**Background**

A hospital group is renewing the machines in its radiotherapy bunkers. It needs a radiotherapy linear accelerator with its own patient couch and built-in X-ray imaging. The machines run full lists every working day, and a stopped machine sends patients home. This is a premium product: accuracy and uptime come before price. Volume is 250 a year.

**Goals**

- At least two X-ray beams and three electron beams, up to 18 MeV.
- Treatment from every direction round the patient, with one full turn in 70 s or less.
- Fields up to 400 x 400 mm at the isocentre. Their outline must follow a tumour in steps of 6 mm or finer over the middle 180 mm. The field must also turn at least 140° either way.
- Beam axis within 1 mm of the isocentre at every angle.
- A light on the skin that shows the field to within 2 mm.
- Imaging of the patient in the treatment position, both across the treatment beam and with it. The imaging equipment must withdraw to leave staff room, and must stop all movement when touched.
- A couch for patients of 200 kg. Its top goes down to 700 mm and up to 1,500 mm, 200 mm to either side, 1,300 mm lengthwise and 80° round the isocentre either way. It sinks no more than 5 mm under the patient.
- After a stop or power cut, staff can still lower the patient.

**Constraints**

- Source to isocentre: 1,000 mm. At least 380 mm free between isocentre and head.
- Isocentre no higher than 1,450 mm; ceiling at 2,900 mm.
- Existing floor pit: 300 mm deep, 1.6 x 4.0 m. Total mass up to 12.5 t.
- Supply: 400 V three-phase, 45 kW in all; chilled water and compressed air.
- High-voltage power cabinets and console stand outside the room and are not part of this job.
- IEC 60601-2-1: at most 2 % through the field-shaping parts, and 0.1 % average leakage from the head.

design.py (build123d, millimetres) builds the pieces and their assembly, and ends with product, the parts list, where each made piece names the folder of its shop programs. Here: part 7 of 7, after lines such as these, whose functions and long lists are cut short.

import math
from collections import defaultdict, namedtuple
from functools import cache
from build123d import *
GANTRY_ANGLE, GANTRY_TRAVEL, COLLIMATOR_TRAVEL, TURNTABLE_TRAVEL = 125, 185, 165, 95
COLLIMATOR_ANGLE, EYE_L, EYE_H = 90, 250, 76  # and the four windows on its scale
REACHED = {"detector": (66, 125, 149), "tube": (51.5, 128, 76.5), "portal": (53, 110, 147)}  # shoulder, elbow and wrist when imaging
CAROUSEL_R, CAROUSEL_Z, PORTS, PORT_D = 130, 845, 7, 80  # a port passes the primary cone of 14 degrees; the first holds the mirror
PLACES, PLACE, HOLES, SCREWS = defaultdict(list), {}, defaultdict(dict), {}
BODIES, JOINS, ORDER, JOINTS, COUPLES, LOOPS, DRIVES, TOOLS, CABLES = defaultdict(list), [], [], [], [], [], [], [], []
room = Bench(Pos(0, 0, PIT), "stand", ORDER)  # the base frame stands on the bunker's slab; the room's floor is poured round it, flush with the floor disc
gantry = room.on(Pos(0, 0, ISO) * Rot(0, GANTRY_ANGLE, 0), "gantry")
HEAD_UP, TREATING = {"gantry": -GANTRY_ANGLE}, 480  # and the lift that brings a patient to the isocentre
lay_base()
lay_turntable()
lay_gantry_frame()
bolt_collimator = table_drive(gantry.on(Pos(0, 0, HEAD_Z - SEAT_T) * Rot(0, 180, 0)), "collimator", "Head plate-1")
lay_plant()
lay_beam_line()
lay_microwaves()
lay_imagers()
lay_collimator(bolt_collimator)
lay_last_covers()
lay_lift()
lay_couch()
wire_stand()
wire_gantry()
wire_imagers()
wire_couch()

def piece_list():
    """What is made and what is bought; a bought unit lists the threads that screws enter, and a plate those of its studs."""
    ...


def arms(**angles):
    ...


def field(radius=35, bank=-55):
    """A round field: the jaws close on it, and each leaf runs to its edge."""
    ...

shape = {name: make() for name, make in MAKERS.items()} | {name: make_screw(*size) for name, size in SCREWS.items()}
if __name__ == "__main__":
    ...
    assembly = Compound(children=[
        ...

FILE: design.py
        *[at * shape["Rotor shaft"] for at in PLACES["Rotor shaft"]],  # Rotor shaft
        *[at * shape["Rotor bearing outer"] for at in PLACES["Rotor bearing outer"]],  # Rotor bearing outer
        *[at * shape["Rotor bearing inner"] for at in PLACES["Rotor bearing inner"]],  # Rotor bearing inner
        *[at * shape["Brake"] for at in PLACES["Brake"]],  # Brake
        *[at * shape["Brake hub"] for at in PLACES["Brake hub"]],  # Brake hub
        *[at * shape["Encoder"] for at in PLACES["Encoder"]],  # Encoder
        *[at * shape["Encoder ring"] for at in PLACES["Encoder ring"]],  # Encoder ring
        *[at * shape["Output ring"] for at in PLACES["Output ring"]],  # Output ring
        *[at * shape["Cable tube"] for at in PLACES["Cable tube"]],  # Cable tube
        *[at * shape["Drive supply"] for at in PLACES["Drive supply"]],  # Drive supply
        *[at * shape["Control supply"] for at in PLACES["Control supply"]],  # Control supply
        *[at * shape["Drive contactor"] for at in PLACES["Drive contactor"]],  # Drive contactor
        *[at * shape["Servo amplifier"] for at in PLACES["Servo amplifier"]],  # Servo amplifier
        *[at * shape["Junction box"] for at in PLACES["Junction box"]],  # Junction box
        *[at * shape["Gun pulser"] for at in PLACES["Gun pulser"]],  # Gun pulser
        *[at * shape["Inlet panel"] for at in PLACES["Inlet panel"]],  # Inlet panel
        *[at * shape["Safety relay"] for at in PLACES["Safety relay"]],  # Safety relay
        *[at * shape["Signal panel"] for at in PLACES["Signal panel"]],  # Signal panel
        *[at * shape["Interlock unit"] for at in PLACES["Interlock unit"]],  # Interlock unit
        *[at * shape["Water monitor"] for at in PLACES["Water monitor"]],  # Water monitor
        *[at * shape["Water manifold"] for at in PLACES["Water manifold"]],  # Water manifold
        *[at * shape["Steering supply"] for at in PLACES["Steering supply"]],  # Steering supply
        *[at * shape["Terminal box"] for at in PLACES["Terminal box"]],  # Terminal box
        *[at * shape["Lowering battery"] for at in PLACES["Lowering battery"]],  # Lowering battery
        *[at * shape["Shunt regulator"] for at in PLACES["Shunt regulator"]],  # Shunt regulator
        *[at * shape["Gas unit"] for at in PLACES["Gas unit"]],  # Gas unit
        *[at * shape["High voltage box"] for at in PLACES["High voltage box"]],  # High voltage box
        *[at * shape["Microwave driver"] for at in PLACES["Microwave driver"]],  # Microwave driver
        *[at * shape["Heat exchanger"] for at in PLACES["Heat exchanger"]],  # Heat exchanger
        *[at * shape["Water tank"] for at in PLACES["Water tank"]],  # Water tank
        *[at * shape["Water pump"] for at in PLACES["Water pump"]],  # Water pump
        *[at * shape["Pulse tank"] for at in PLACES["Pulse tank"]],  # Pulse tank
        *[at * shape["Klystron solenoid"] for at in PLACES["Klystron solenoid"]],  # Klystron solenoid
        *[at * shape["Klystron"] for at in PLACES["Klystron"]],  # Klystron
        *[at * shape["Circulator"] for at in PLACES["Circulator"]],  # Circulator
        *[at * shape["Stand waveguide"] for at in PLACES["Stand waveguide"]],  # Stand waveguide
        *[at * shape["Gantry waveguide"] for at in PLACES["Gantry waveguide"]],  # Gantry waveguide
        *[at * shape["Microwave window"] for at in PLACES["Microwave window"]],  # Microwave window
        *[at * shape["Rotary joint"] for at in PLACES["Rotary joint"]],  # Rotary joint
        *[at * shape["Rotary joint rotor"] for at in PLACES["Rotary joint rotor"]],  # Rotary joint rotor
        *[at * shape["Joint bridge"] for at in PLACES["Joint bridge"]],  # Joint bridge
        *[at * shape["Windup trough"] for at in PLACES["Windup trough"]],  # Windup trough
        *[at * shape["Windup reel"] for at in PLACES["Windup reel"]],  # Windup reel
        *[at * shape["Windup driver"] for at in PLACES["Windup driver"]],  # Windup driver
        *[at * shape["Gantry scale"] for at in PLACES["Gantry scale"]],  # Gantry scale
        *[at * shape["Scale reader"] for at in PLACES["Scale reader"]],  # Scale reader
        *[at * shape["Back plate"] for at in PLACES["Back plate"]],  # Back plate
        *[at * shape["Hub drum"] for at in PLACES["Hub drum"]],  # Hub drum
        *[at * shape["Hub flange"] for at in PLACES["Hub flange"]],  # Hub flange
        *[at * shape["Side plate"] for at in PLACES["Side plate"]],  # Side plate
        *[at * shape["Lower bulkhead"] for at in PLACES["Lower bulkhead"]],  # Lower bulkhead
        *[at * shape["Upper bulkhead"] for at in PLACES["Upper bulkhead"]],  # Upper bulkhead
        *[at * shape["Guide deck"] for at in PLACES["Guide deck"]],  # Guide deck
        *[at * shape["Neck web"] for at in PLACES["Neck web"]],  # Neck web
        *[at * shape["Throat plate"] for at in PLACES["Throat plate"]],  # Throat plate
        *[at * shape["Head plate"] for at in PLACES["Head plate"]],  # Head plate
        *[at * shape["Bay wall"] for at in PLACES["Bay wall"]],  # Bay wall
        *[at * shape["Counterweight slab"] for at in PLACES["Counterweight slab"]],  # Counterweight slab
        *[at * shape["Counterweight stud"] for at in PLACES["Counterweight stud"]],  # Counterweight stud
        *[at * shape["Shield stud"] for at in PLACES["Shield stud"]],  # Shield stud
        *[at * shape["Stud nut"] for at in PLACES["Stud nut"]],  # Stud nut
        *[at * shape["Cover sleeve"] for at in PLACES["Cover sleeve"]],  # Cover sleeve
        *[at * shape["Hood front post"] for at in PLACES["Hood front post"]],  # Hood front post
        *[at * shape["Hood rear post"] for at in PLACES["Hood rear post"]],  # Hood rear post
        *[at * shape["Chin front post"] for at in PLACES["Chin front post"]],  # Chin front post
        *[at * shape["Chin rear post"] for at in PLACES["Chin rear post"]],  # Chin rear post
        *[at * shape["Neck front post"] for at in PLACES["Neck front post"]],  # Neck front post
        *[at * shape["Neck rear post"] for at in PLACES["Neck rear post"]],  # Neck rear post
        *[at * shape["Centre post"] for at in PLACES["Centre post"]],  # Centre post
        *[at * shape["Keel upper post"] for at in PLACES["Keel upper post"]],  # Keel upper post
        *[at * shape["Keel lower post"] for at in PLACES["Keel lower post"]],  # Keel lower post
        *[at * shape["Rear long post"] for at in PLACES["Rear long post"]],  # Rear long post
        *[at * shape["Rear short post"] for at in PLACES["Rear short post"]],  # Rear short post
        *[at * shape["Carousel shield"] for at in PLACES["Carousel shield"]],  # Carousel shield
        *[at * shape["Target shield"] for at in PLACES["Target shield"]],  # Target shield
        *[at * shape["Magnet shield"] for at in PLACES["Magnet shield"]],  # Magnet shield
        *[at * shape["Guide shield"] for at in PLACES["Guide shield"]],  # Guide shield
        *[at * shape["Guide shield stud"] for at in PLACES["Guide shield stud"]],  # Guide shield stud
        *[at * shape["Magnet cheek"] for at in PLACES["Magnet cheek"]],  # Magnet cheek
        *[at * shape["Magnet bridge"] for at in PLACES["Magnet bridge"]],  # Magnet bridge
        *[at * shape["Crown shield"] for at in PLACES["Crown shield"]],  # Crown shield
        *[at * shape["Drift shield"] for at in PLACES["Drift shield"]],  # Drift shield
        *[at * shape["Magnet pole"] for at in PLACES["Magnet pole"]],  # Magnet pole
        *[at * shape["Magnet coil"] for at in PLACES["Magnet coil"]],  # Magnet coil
        *[at * shape["Bend chamber"] for at in PLACES["Bend chamber"]],  # Bend chamber
        *[at * shape["Primary collimator"] for at in PLACES["Primary collimator"]],  # Primary collimator
        *[at * shape["Target slide"] for at in PLACES["Target slide"]],  # Target slide
        *[at * shape["Target table"] for at in PLACES["Target table"]],  # Target table
        *[at * shape["Target switch"] for at in PLACES["Target switch"]],  # Target switch
        *[at * shape["Target bar"] for at in PLACES["Target bar"]],  # Target bar
        *[at * shape["Target pipe"] for at in PLACES["Target pipe"]],  # Target pipe
        *[at * shape["Target button"] for at in PLACES["Target button"]],  # Target button
        *[at * shape["Carousel gearmotor"] for at in PLACES["Carousel gearmotor"]],  # Carousel gearmotor
        *[at * shape["Carousel flange"] for at in PLACES["Carousel flange"]],  # Carousel flange
        *[at * shape["Carousel"] for at in PLACES["Carousel"]],  # Carousel
        *[at * shape["Flattening filter"] for at in PLACES["Flattening filter"]],  # Flattening filter
        *[at * shape["Scattering foil"] for at in PLACES["Scattering foil"]],  # Scattering foil
        *[at * shape["Ion chamber"] for at in PLACES["Ion chamber"]],  # Ion chamber
        *[at * shape["Field light"] for at in PLACES["Field light"]],  # Field light
        *[at * shape["Light tip"] for at in PLACES["Light tip"]],  # Light tip
        *[at * shape["Field mirror"] for at in PLACES["Field mirror"]],  # Field mirror
        *[at * shape["Guide cell"] for at in PLACES["Guide cell"]],  # Guide cell
        *[at * shape["Coupler cell"] for at in PLACES["Coupler cell"]],  # Coupler cell
        *[at * shape["Coupling disc"] for at in PLACES["Coupling disc"]],  # Coupling disc
        *[at * shape["Buncher plug"] for at in PLACES["Buncher plug"]],  # Buncher plug
        *[at * shape["Gun flange"] for at in PLACES["Gun flange"]],  # Gun flange
        *[at * shape["Exit flange"] for at in PLACES["Exit flange"]],  # Exit flange
        *[at * shape["Copper gasket"] for at in PLACES["Copper gasket"]],  # Copper gasket
        *[at * shape["Focus coil"] for at in PLACES["Focus coil"]],  # Focus coil
        *[at * shape["Coil potting"] for at in PLACES["Coil potting"]],  # Coil potting
        *[at * shape["Guide pipe"] for at in PLACES["Guide pipe"]],  # Guide pipe
        *[at * shape["Electron gun"] for at in PLACES["Electron gun"]],  # Electron gun
        *[at * shape["Ion pump"] for at in PLACES["Ion pump"]],  # Ion pump
        *[at * shape["Roughing valve"] for at in PLACES["Roughing valve"]],  # Roughing valve
        *[at * shape["Guide saddle"] for at in PLACES["Guide saddle"]],  # Guide saddle
        *[at * shape["Saddle shim"] for at in PLACES["Saddle shim"]],  # Saddle shim
        *[at * shape["Guide cap"] for at in PLACES["Guide cap"]],  # Guide cap
        *[at * shape["Cradle plate"] for at in PLACES["Cradle plate"]],  # Cradle plate
        *[at * shape["Cable hub"] for at in PLACES["Cable hub"]],  # Cable hub
        *[at * shape["Cable tray"] for at in PLACES["Cable tray"]],  # Cable tray
        *[at * shape["Upper jaw wall"] for at in PLACES["Upper jaw wall"]],  # Upper jaw wall
        *[at * shape["Lower jaw wall"] for at in PLACES["Lower jaw wall"]],  # Lower jaw wall
        *[at * shape["Jaw"] for at in PLACES["Jaw"]],  # Jaw
        *[at * shape["Jaw bush"] for at in PLACES["Jaw bush"]],  # Jaw bush
        *[at * shape["Jaw rod"] for at in PLACES["Jaw rod"]],  # Jaw rod
        *[at * shape["Screw gearmotor"] for at in PLACES["Screw gearmotor"]],  # Screw gearmotor
        *[at * shape["Upper lead screw"] for at in PLACES["Upper lead screw"]],  # Upper lead screw
        *[at * shape["Lower lead screw"] for at in PLACES["Lower lead screw"]],  # Lower lead screw
        *[at * shape["Bank lead screw"] for at in PLACES["Bank lead screw"]],  # Bank lead screw
        *[at * shape["Lead nut"] for at in PLACES["Lead nut"]],  # Lead nut
        *[at * shape["Leaf deck"] for at in PLACES["Leaf deck"]],  # Leaf deck
        *[at * shape["Drive hanger"] for at in PLACES["Drive hanger"]],  # Drive hanger
        *[at * shape["Bank rail"] for at in PLACES["Bank rail"]],  # Bank rail
        *[at * shape["Bank runner"] for at in PLACES["Bank runner"]],  # Bank runner
        *[at * shape["Bank roof"] for at in PLACES["Bank roof"]],  # Bank roof
        *[at * shape["Bank floor"] for at in PLACES["Bank floor"]],  # Bank floor
        *[at * shape["Bank backing"] for at in PLACES["Bank backing"]],  # Bank backing
        *[at * shape["Leaf sensor"] for at in PLACES["Leaf sensor"]],  # Leaf sensor
        *[at * shape["Bank cheek"] for at in PLACES["Bank cheek"]],  # Bank cheek
        *[at * shape["Bank lug"] for at in PLACES["Bank lug"]],  # Bank lug
        *[at * shape["Leaf motor plate"] for at in PLACES["Leaf motor plate"]],  # Leaf motor plate
        *[at * shape["Wide leaf"] for at in PLACES["Wide leaf"]],  # Wide leaf
        *[at * shape["Low wide leaf"] for at in PLACES["Low wide leaf"]],  # Low wide leaf
        *[at * shape["Outer slot leaf"] for at in PLACES["Outer slot leaf"]],  # Outer slot leaf
        *[at * shape["Low outer slot leaf"] for at in PLACES["Low outer slot leaf"]],  # Low outer slot leaf
        *[at * shape["Inner slot leaf"] for at in PLACES["Inner slot leaf"]],  # Inner slot leaf
        *[at * shape["Low inner slot leaf"] for at in PLACES["Low inner slot leaf"]],  # Low inner slot leaf
        *[at * shape["Leaf motor"] for at in PLACES["Leaf motor"]],  # Leaf motor
        *[at * shape["Leaf nut"] for at in PLACES["Leaf nut"]],  # Leaf nut
        *[at * shape["Leaf amplifier"] for at in PLACES["Leaf amplifier"]],  # Leaf amplifier
        *[at * shape["Face post"] for at in PLACES["Face post"]],  # Face post
        *[at * shape["Driver board"] for at in PLACES["Driver board"]],  # Driver board
        *[at * shape["Scale plate"] for at in PLACES["Scale plate"]],  # Scale plate
        *[at * shape["Collimator skirt"] for at in PLACES["Collimator skirt"]],  # Collimator skirt
        *[at * shape["Collimator bowl"] for at in PLACES["Collimator bowl"]],  # Collimator bowl
        *[at * shape["Guard stud"] for at in PLACES["Guard stud"]],  # Guard stud
        *[at * shape["Interface plate"] for at in PLACES["Interface plate"]],  # Interface plate
        *[at * shape["Crosshair window"] for at in PLACES["Crosshair window"]],  # Crosshair window
        *[at * shape["Accessory guide"] for at in PLACES["Accessory guide"]],  # Accessory guide
        *[at * shape["Accessory latch"] for at in PLACES["Accessory latch"]],  # Accessory latch
        *[at * shape["Accessory socket"] for at in PLACES["Accessory socket"]],  # Accessory socket
        *[at * shape["Head hood"] for at in PLACES["Head hood"]],  # Head hood
        *[at * shape["Chin cover"] for at in PLACES["Chin cover"]],  # Chin cover
        *[at * shape["Neck cover"] for at in PLACES["Neck cover"]],  # Neck cover
        *[at * shape["Port blank"] for at in PLACES["Port blank"]],  # Port blank
        *[at * shape["Centre cover"] for at in PLACES["Centre cover"]],  # Centre cover
        *[at * shape["Display window"] for at in PLACES["Display window"]],  # Display window
        *[at * shape["Dial glass"] for at in PLACES["Dial glass"]],  # Dial glass
        *[at * shape["Position display"] for at in PLACES["Position display"]],  # Position display
        *[at * shape["Counterweight cover"] for at in PLACES["Counterweight cover"]],  # Counterweight cover
        *[at * shape["Sensor window"] for at in PLACES["Sensor window"]],  # Sensor window
        *[at * shape["Right rear cover"] for at in PLACES["Right rear cover"]],  # Right rear cover
        *[at * shape["Left rear cover"] for at in PLACES["Left rear cover"]],  # Left rear cover
        *[at * shape["Shoulder shelf"] for at in PLACES["Shoulder shelf"]],  # Shoulder shelf
        *[at * shape["Shoulder foot"] for at in PLACES["Shoulder foot"]],  # Shoulder foot
        *[at * shape["Shelf gusset"] for at in PLACES["Shelf gusset"]],  # Shelf gusset
        *[at * shape["Motor cowl"] for at in PLACES["Motor cowl"]],  # Motor cowl
        *[at * shape["Right shoulder housing"] for at in PLACES["Right shoulder housing"]],  # Right shoulder housing
        *[at * shape["Left shoulder housing"] for at in PLACES["Left shoulder housing"]],  # Left shoulder housing
        *[at * shape["Upper arm"] for at in PLACES["Upper arm"]],  # Upper arm
        *[at * shape["Forearm"] for at in PLACES["Forearm"]],  # Forearm
        *[at * shape["Upper arm cover"] for at in PLACES["Upper arm cover"]],  # Upper arm cover
        *[at * shape["Forearm cover"] for at in PLACES["Forearm cover"]],  # Forearm cover
        *[at * shape["Elbow guard"] for at in PLACES["Elbow guard"]],  # Elbow guard
        *[at * shape["Guard buffer"] for at in PLACES["Guard buffer"]],  # Guard buffer
        *[at * shape["Guard switch"] for at in PLACES["Guard switch"]],  # Guard switch
        *[at * shape["Cover switch"] for at in PLACES["Cover switch"]],  # Cover switch
        *[at * shape["Link standoff"] for at in PLACES["Link standoff"]],  # Link standoff
        *[at * shape["Plinth standoff"] for at in PLACES["Plinth standoff"]],  # Plinth standoff
        *[at * shape["Board standoff"] for at in PLACES["Board standoff"]],  # Board standoff
        *[at * shape["Short standoff"] for at in PLACES["Short standoff"]],  # Short standoff
        *[at * shape["Wrist plate"] for at in PLACES["Wrist plate"]],  # Wrist plate
        *[at * shape["Panel tongue"] for at in PLACES["Panel tongue"]],  # Panel tongue
        *[at * shape["Wrist grommet"] for at in PLACES["Wrist grommet"]],  # Wrist grommet
        *[at * shape["Panel carrier"] for at in PLACES["Panel carrier"]],  # Panel carrier
        *[at * shape["Carrier lug"] for at in PLACES["Carrier lug"]],  # Carrier lug
        *[at * shape["Panel hanger"] for at in PLACES["Panel hanger"]],  # Panel hanger
        *[at * shape["Panel rail"] for at in PLACES["Panel rail"]],  # Panel rail
        *[at * shape["Panel runner"] for at in PLACES["Panel runner"]],  # Panel runner
        *[at * shape["Panel lead screw"] for at in PLACES["Panel lead screw"]],  # Panel lead screw
        *[at * shape["Panel spacer"] for at in PLACES["Panel spacer"]],  # Panel spacer
        *[at * shape["Tube plate"] for at in PLACES["Tube plate"]],  # Tube plate
        *[at * shape["Xray tube"] for at in PLACES["Xray tube"]],  # Xray tube
        *[at * shape["Blade collimator"] for at in PLACES["Blade collimator"]],  # Blade collimator
        *[at * shape["Tube hood"] for at in PLACES["Tube hood"]],  # Tube hood
        *[at * shape["Port frame"] for at in PLACES["Port frame"]],  # Port frame
        *[at * shape["Filter catch"] for at in PLACES["Filter catch"]],  # Filter catch
        *[at * shape["Conduit anchor"] for at in PLACES["Conduit anchor"]],  # Conduit anchor
        *[at * shape["Thread insert"] for at in PLACES["Thread insert"]],  # Thread insert
        *[at * shape["Detector plate"] for at in PLACES["Detector plate"]],  # Detector plate
        *[at * shape["Flat panel"] for at in PLACES["Flat panel"]],  # Flat panel
        *[at * shape["Detector case"] for at in PLACES["Detector case"]],  # Detector case
        *[at * shape["Sensor cover"] for at in PLACES["Sensor cover"]],  # Sensor cover
        *[at * shape["Portal plate"] for at in PLACES["Portal plate"]],  # Portal plate
        *[at * shape["Portal case"] for at in PLACES["Portal case"]],  # Portal case
        *[at * shape["Turntable plate"] for at in PLACES["Turntable plate"]],  # Turntable plate
        *[at * shape["Turntable doubler"] for at in PLACES["Turntable doubler"]],  # Turntable doubler
        *[at * shape["Disc spacer"] for at in PLACES["Disc spacer"]],  # Disc spacer
        *[at * shape["Disc glide"] for at in PLACES["Disc glide"]],  # Disc glide
        *[at * shape["Floor disc"] for at in PLACES["Floor disc"]],  # Floor disc
        *[at * shape["Couch riser"] for at in PLACES["Couch riser"]],  # Couch riser
        *[at * shape["Couch chassis"] for at in PLACES["Couch chassis"]],  # Couch chassis
        *[at * shape["Neck block"] for at in PLACES["Neck block"]],  # Neck block
        *[at * shape["Chassis rib"] for at in PLACES["Chassis rib"]],  # Chassis rib
        *[at * shape["Platform rib"] for at in PLACES["Platform rib"]],  # Platform rib
        *[at * shape["Thrust plate"] for at in PLACES["Thrust plate"]],  # Thrust plate
        *[at * shape["Pivot bush"] for at in PLACES["Pivot bush"]],  # Pivot bush
        *[at * shape["Middle bush"] for at in PLACES["Middle bush"]],  # Middle bush
        *[at * shape["Inner scissor arm"] for at in PLACES["Inner scissor arm"]],  # Inner scissor arm
        *[at * shape["Outer scissor arm"] for at in PLACES["Outer scissor arm"]],  # Outer scissor arm
        *[at * shape["Scissor tie"] for at in PLACES["Scissor tie"]],  # Scissor tie
        *[at * shape["Long axle"] for at in PLACES["Long axle"]],  # Long axle
        *[at * shape["Short axle"] for at in PLACES["Short axle"]],  # Short axle
        *[at * shape["Middle axle"] for at in PLACES["Middle axle"]],  # Middle axle
        *[at * shape["Axle spacer"] for at in PLACES["Axle spacer"]],  # Axle spacer
        *[at * shape["Lift yoke"] for at in PLACES["Lift yoke"]],  # Lift yoke
        *[at * shape["Yoke pin"] for at in PLACES["Yoke pin"]],  # Yoke pin
        *[at * shape["Roller pin"] for at in PLACES["Roller pin"]],  # Roller pin
        *[at * shape["Roller cap"] for at in PLACES["Roller cap"]],  # Roller cap
        *[at * shape["Pivot shim"] for at in PLACES["Pivot shim"]],  # Pivot shim
        *[at * shape["Track roller"] for at in PLACES["Track roller"]],  # Track roller
        *[at * shape["Thrust bearing"] for at in PLACES["Thrust bearing"]],  # Thrust bearing
        *[at * shape["Thrust bearing race"] for at in PLACES["Thrust bearing race"]],  # Thrust bearing race
        *[at * shape["Lift lock nut"] for at in PLACES["Lift lock nut"]],  # Lift lock nut
        *[at * shape["Lift gearmotor"] for at in PLACES["Lift gearmotor"]],  # Lift gearmotor
        *[at * shape["Lift gearmotor shaft"] for at in PLACES["Lift gearmotor shaft"]],  # Lift gearmotor shaft
        *[at * shape["Lift screw"] for at in PLACES["Lift screw"]],  # Lift screw
        *[at * shape["Lift nut"] for at in PLACES["Lift nut"]],  # Lift nut
        *[at * shape["Couch plinth"] for at in PLACES["Couch plinth"]],  # Couch plinth
        *[at * shape["Plinth nose"] for at in PLACES["Plinth nose"]],  # Plinth nose
        *[at * shape["Bellows"] for at in PLACES["Bellows"]],  # Bellows
        *[at * shape["Lift platform"] for at in PLACES["Lift platform"]],  # Lift platform
        *[at * shape["Platform lid"] for at in PLACES["Platform lid"]],  # Platform lid
        *[at * shape["Lid spacer"] for at in PLACES["Lid spacer"]],  # Lid spacer
        *[at * shape["Chain bracket"] for at in PLACES["Chain bracket"]],  # Chain bracket
        *[at * shape["Cable sheave"] for at in PLACES["Cable sheave"]],  # Cable sheave
        *[at * shape["Cable cleat"] for at in PLACES["Cable cleat"]],  # Cable cleat
        *[at * shape["Safety edge"] for at in PLACES["Safety edge"]],  # Safety edge
        *[at * shape["Platform skirt"] for at in PLACES["Platform skirt"]],  # Platform skirt
        *[at * shape["Side flap"] for at in PLACES["Side flap"]],  # Side flap
        *[at * shape["Flap hinge"] for at in PLACES["Flap hinge"]],  # Flap hinge
        *[at * shape["Cross rail"] for at in PLACES["Cross rail"]],  # Cross rail
        *[at * shape["Cross runner"] for at in PLACES["Cross runner"]],  # Cross runner
        *[at * shape["Long rail"] for at in PLACES["Long rail"]],  # Long rail
        *[at * shape["Long runner"] for at in PLACES["Long runner"]],  # Long runner
        *[at * shape["Top rail"] for at in PLACES["Top rail"]],  # Top rail
        *[at * shape["Top runner"] for at in PLACES["Top runner"]],  # Top runner
        *[at * shape["Cross rack"] for at in PLACES["Cross rack"]],  # Cross rack
        *[at * shape["Cross pinion"] for at in PLACES["Cross pinion"]],  # Cross pinion
        *[at * shape["Long rack"] for at in PLACES["Long rack"]],  # Long rack
        *[at * shape["Long pinion"] for at in PLACES["Long pinion"]],  # Long pinion
        *[at * shape["Doubler rack"] for at in PLACES["Doubler rack"]],  # Doubler rack
        *[at * shape["Doubler pinion"] for at in PLACES["Doubler pinion"]],  # Doubler pinion
        *[at * shape["Doubler stud"] for at in PLACES["Doubler stud"]],  # Doubler stud
        *[at * shape["Pinion guard"] for at in PLACES["Pinion guard"]],  # Pinion guard
        *[at * shape["Slide gearmotor"] for at in PLACES["Slide gearmotor"]],  # Slide gearmotor
        *[at * shape["Slide gearmotor shaft"] for at in PLACES["Slide gearmotor shaft"]],  # Slide gearmotor shaft
        *[at * shape["Carriage floor"] for at in PLACES["Carriage floor"]],  # Carriage floor
        *[at * shape["Carriage web"] for at in PLACES["Carriage web"]],  # Carriage web
        *[at * shape["Carriage rib"] for at in PLACES["Carriage rib"]],  # Carriage rib
        *[at * shape["Carriage deck"] for at in PLACES["Carriage deck"]],  # Carriage deck
        *[at * shape["Carriage cover"] for at in PLACES["Carriage cover"]],  # Carriage cover
        *[at * shape["Couch keypad"] for at in PLACES["Couch keypad"]],  # Couch keypad
        *[at * shape["Cord grommet"] for at in PLACES["Cord grommet"]],  # Cord grommet
        *[at * shape["Pendant peg"] for at in PLACES["Pendant peg"]],  # Pendant peg
        *[at * shape["Pendant"] for at in PLACES["Pendant"]],  # Pendant
        *[at * shape["Sled plate"] for at in PLACES["Sled plate"]],  # Sled plate
        *[at * shape["Right sled bar"] for at in PLACES["Right sled bar"]],  # Right sled bar
        *[at * shape["Left sled bar"] for at in PLACES["Left sled bar"]],  # Left sled bar
        *[at * shape["Rail ledge"] for at in PLACES["Rail ledge"]],  # Rail ledge
        *[at * shape["Runner bracket"] for at in PLACES["Runner bracket"]],  # Runner bracket
        *[at * shape["Top saddle"] for at in PLACES["Top saddle"]],  # Top saddle
        *[at * shape["Couch top"] for at in PLACES["Couch top"]],  # Couch top
        *[at * shape["Extension strap"] for at in PLACES["Extension strap"]],  # Extension strap
        *[at * shape["Button screw M3x8"] for at in PLACES["Button screw M3x8"]],  # Button screw M3x8
        *[at * shape["Button screw M4x10"] for at in PLACES["Button screw M4x10"]],  # Button screw M4x10
        *[at * shape["Button screw M5x12"] for at in PLACES["Button screw M5x12"]],  # Button screw M5x12
        *[at * shape["Button screw M5x16"] for at in PLACES["Button screw M5x16"]],  # Button screw M5x16
        *[at * shape["Button screw M6x16"] for at in PLACES["Button screw M6x16"]],  # Button screw M6x16
        *[at * shape["Button screw M8x25"] for at in PLACES["Button screw M8x25"]],  # Button screw M8x25
        *[at * shape["Cap screw M3x14"] for at in PLACES["Cap screw M3x14"]],  # Cap screw M3x14
        *[at * shape["Cap screw M4x20"] for at in PLACES["Cap screw M4x20"]],  # Cap screw M4x20
        *[at * shape["Cap screw M4x50"] for at in PLACES["Cap screw M4x50"]],  # Cap screw M4x50
        *[at * shape["Cap screw M5x12"] for at in PLACES["Cap screw M5x12"]],  # Cap screw M5x12
        *[at * shape["Cap screw M5x20"] for at in PLACES["Cap screw M5x20"]],  # Cap screw M5x20
        *[at * shape["Cap screw M5x30"] for at in PLACES["Cap screw M5x30"]],  # Cap screw M5x30
        *[at * shape["Cap screw M6x20"] for at in PLACES["Cap screw M6x20"]],  # Cap screw M6x20
        *[at * shape["Cap screw M6x25"] for at in PLACES["Cap screw M6x25"]],  # Cap screw M6x25
        *[at * shape["Cap screw M8x25"] for at in PLACES["Cap screw M8x25"]],  # Cap screw M8x25
        *[at * shape["Cap screw M8x40"] for at in PLACES["Cap screw M8x40"]],  # Cap screw M8x40
        *[at * shape["Cap screw M8x45"] for at in PLACES["Cap screw M8x45"]],  # Cap screw M8x45
        *[at * shape["Cap screw M8x60"] for at in PLACES["Cap screw M8x60"]],  # Cap screw M8x60
        *[at * shape["Cap screw M8x120"] for at in PLACES["Cap screw M8x120"]],  # Cap screw M8x120
        *[at * shape["Cap screw M10x35"] for at in PLACES["Cap screw M10x35"]],  # Cap screw M10x35
        *[at * shape["Cap screw M12x30"] for at in PLACES["Cap screw M12x30"]],  # Cap screw M12x30
        *[at * shape["Cap screw M16x50"] for at in PLACES["Cap screw M16x50"]],  # Cap screw M16x50
        *[at * shape["Cap screw M16x80"] for at in PLACES["Cap screw M16x80"]],  # Cap screw M16x80
        *[at * shape["Cap screw M16x100"] for at in PLACES["Cap screw M16x100"]],  # Cap screw M16x100
        *[at * shape["Cap screw M16x160"] for at in PLACES["Cap screw M16x160"]],  # Cap screw M16x160
        *[at * shape["Dowel 12x60"] for at in PLACES["Dowel 12x60"]],  # Dowel 12x60
        *[at * shape["Dowel 12x120"] for at in PLACES["Dowel 12x120"]],  # Dowel 12x120
        *[at * shape["Dowel 16x180"] for at in PLACES["Dowel 16x180"]],  # Dowel 16x180
        *[at * shape["Set screw M8x16"] for at in PLACES["Set screw M8x16"]],  # Set screw M8x16
        *[at * shape["Set screw M16x60"] for at in PLACES["Set screw M16x60"]],  # Set screw M16x60
        *[at * shape["Sunk screw M3x10"] for at in PLACES["Sunk screw M3x10"]],  # Sunk screw M3x10
        *[at * shape["Sunk screw M4x16"] for at in PLACES["Sunk screw M4x16"]],  # Sunk screw M4x16
        *[at * shape["Sunk screw M4x30"] for at in PLACES["Sunk screw M4x30"]],  # Sunk screw M4x30
        *[at * shape["Sunk screw M5x20"] for at in PLACES["Sunk screw M5x20"]],  # Sunk screw M5x20
        *[at * shape["Sunk screw M6x16"] for at in PLACES["Sunk screw M6x16"]],  # Sunk screw M6x16
        *[at * shape["Sunk screw M6x20"] for at in PLACES["Sunk screw M6x20"]],  # Sunk screw M6x20
        *[at * shape["Sunk screw M6x45"] for at in PLACES["Sunk screw M6x45"]],  # Sunk screw M6x45
        *[at * shape["Sunk screw M6x60"] for at in PLACES["Sunk screw M6x60"]],  # Sunk screw M6x60
        *[at * shape["Sunk screw M8x30"] for at in PLACES["Sunk screw M8x30"]],  # Sunk screw M8x30
        *[at * shape["Sunk screw M8x70"] for at in PLACES["Sunk screw M8x70"]],  # Sunk screw M8x70
        *[at * shape["Sunk screw M10x80"] for at in PLACES["Sunk screw M10x80"]],  # Sunk screw M10x80
        *[at * shape["Sunk screw M12x35"] for at in PLACES["Sunk screw M12x35"]],  # Sunk screw M12x35
    ])
    product = {
        "name": "Varian Clinac iX radiotherapy linear accelerator",
        "yearly": 250,
        "pieces": piece_list(),
        "bodies": dict(BODIES),
        "joins": JOINS,  # a pinion that is pressed on a gearmotor's shaft is also keyed
        "joints": JOINTS,
        "loops": LOOPS,
        "couples": COUPLES,
        "drives": DRIVES,
        "tools": TOOLS,
        "slings": [["Bellows-1", "turntable", "platform"]],
        # Modulator, X-ray generator and console stand apart. To the inlet panel they send 400 V three-phase, the klystron's pulses, the anode motor's feed, air at 5 bar for the target,
        #   and four currents of up to 30 A, each regulated on its own: klystron solenoid, bend magnet (1.15 T in the gap, for 20 MeV), front and rear focus coil;
        #   to the high-voltage box 2 x 75 kV, which go on to the tube in two screened cables.
        # From the panel's fuses: water pump (2.5 A), control supply, and through the safety contactor the RF driver (1 A) and the drive supply (10 A).
        # 48 V 125 A, drive supply, by two cores of 35 mm2 to the stand's fuse box; with every axis at once 108 A. The amplifiers also serve their motors' brakes and encoders:
        #   stand, 25 A fuse, 4 mm2: gantry (13 A, with limit switch and the scale in its bearing) and turntable (4 A);
        #   couch, 32 A, 6 mm2: lift (16 A) and, fused at 10 A, both slides (2.5 A each);
        #   gantry, 80 A, 16 mm2, to its junction box: gun pulser (3 A), and at 50 A and 10 mm2 each the left amplifier (tube shoulder 13 A, collimator 4 A) and the right one
        #   (detector and portal shoulders); from these, at 10 A, one in each forearm: elbow and wrist (4 A each).
        # 24 V 40 A, control supply; with everything at once 36 A. Through the same fuse box to stand, couch and gantry (35 A fuse, 6 mm2): the amplifiers' logic and brakes (0.5 A each), keypads, pendants, display, ion chamber, ion pump,
        #   field lamp (4 A), flat panels (2 A each); and past the safety relay carousel, target valve, blade collimator, the board of each panel slide (0.6 A), and the collimator's
        #   four driver boards in a chain: each runs a jaw (0.6 A), two also a leaf bank with its leaf amplifier and leaf sensor (3 A). Sockets that a board doesn't need stay free.
        #   The steering supply (4 A) drives the coils' four steering windings, and holds the beam's symmetry by the ion chamber's sectors.
        # Signals: from the signal panel a bus to the stand's amplifier, one to the couch, and one cable to the gantry's junction box with bus, gun trigger, both dose channels, the interlock contacts and the image fibres.
        # Stop loop, two channels: safety relay, right door, left door, signal panel, the carriage's terminal box (both keypads, both pendants), signal panel (console and walls), relay.
        #   Any button drops the contactor (48 V, gun, RF driver; all brakes close), the 24 V motors, and the high-voltage enable of modulator and X-ray generator.
        # The interlock unit drops that enable and the four coil currents too: on low gas or air pressure; on low water level, pressure or flow, in the return or in any of the gantry's branches; on water over 48 C;
        # The RF driver follows the guide's resonance by the phase between the circulator's two pick-ups.
        # The paddles' switches go to the forearm's amplifier, the covers' to the panel's board or the blade collimator, the carriage's safety edges to its terminal box: a touch halts all axes.
        #   On a panel's board the loop lies between 5 V and the spare potentiometer input (J5.3, J5.4), with 4k7 to ground in its plug: an open switch or a broken wire reads zero.
        # After a stop or a power cut the back-up unit feeds the lift's amplifier alone, while a pendant's enable bars and its down key are held.
        # The supply takes no current back: a shunt regulator on the lift's amplifier holds the bus under 56 V while the couch sinks (4.3 kJ, 460 W at most) or another axis brakes.
        # Earth: from the panel's stud to the stand's frame, and from there past the bearings to the gantry's frame and the couch's chassis; every feed has an earth core too.
        # Water, held at 40 C: tank, pump, exchanger, solenoid, klystron, circulator, the gantry's manifold, monitor, tank. The manifold's branches: guide (5 l/min), focus coils, magnet coils, target.
        "cables": CABLES,
        "order": ORDER,
        "stands": False,
        "mounted": ["Base beam-1", "Base beam-2"],
        "carries": [{"on": ["Couch top-1"], "newtons": 2000}],
        "show": [{"move": {"gantry": -GANTRY_ANGLE, "collimator": -COLLIMATOR_ANGLE, "couch lift": TREATING}, "seconds": 1.5},
                 {"move": {"couch longitudinal": 550, "couch lateral": 40, **arms(detector=(15, 40, 25), tube=(15, 40, 25), portal=(22, 30, 8))}, "seconds": 0.8},
                 {"move": {"carousel": -360 / PORTS, **arms(**REACHED)}, "seconds": 1},
                 {"move": {"gantry": -GANTRY_ANGLE - 170, "detector lateral": 148, **field()}, "seconds": 2.2},
                 {"move": {"gantry": -GANTRY_ANGLE - 30}, "seconds": 1.2},
                 {"move": {"turntable": 25}, "seconds": 0.8}],
        "spec": {"grams": 11000000, "volts": 400, "watts": 45000},  # stand and gantry about 9.7 t; couch, turntable and base frame are an estimate of 1.3 t
    }
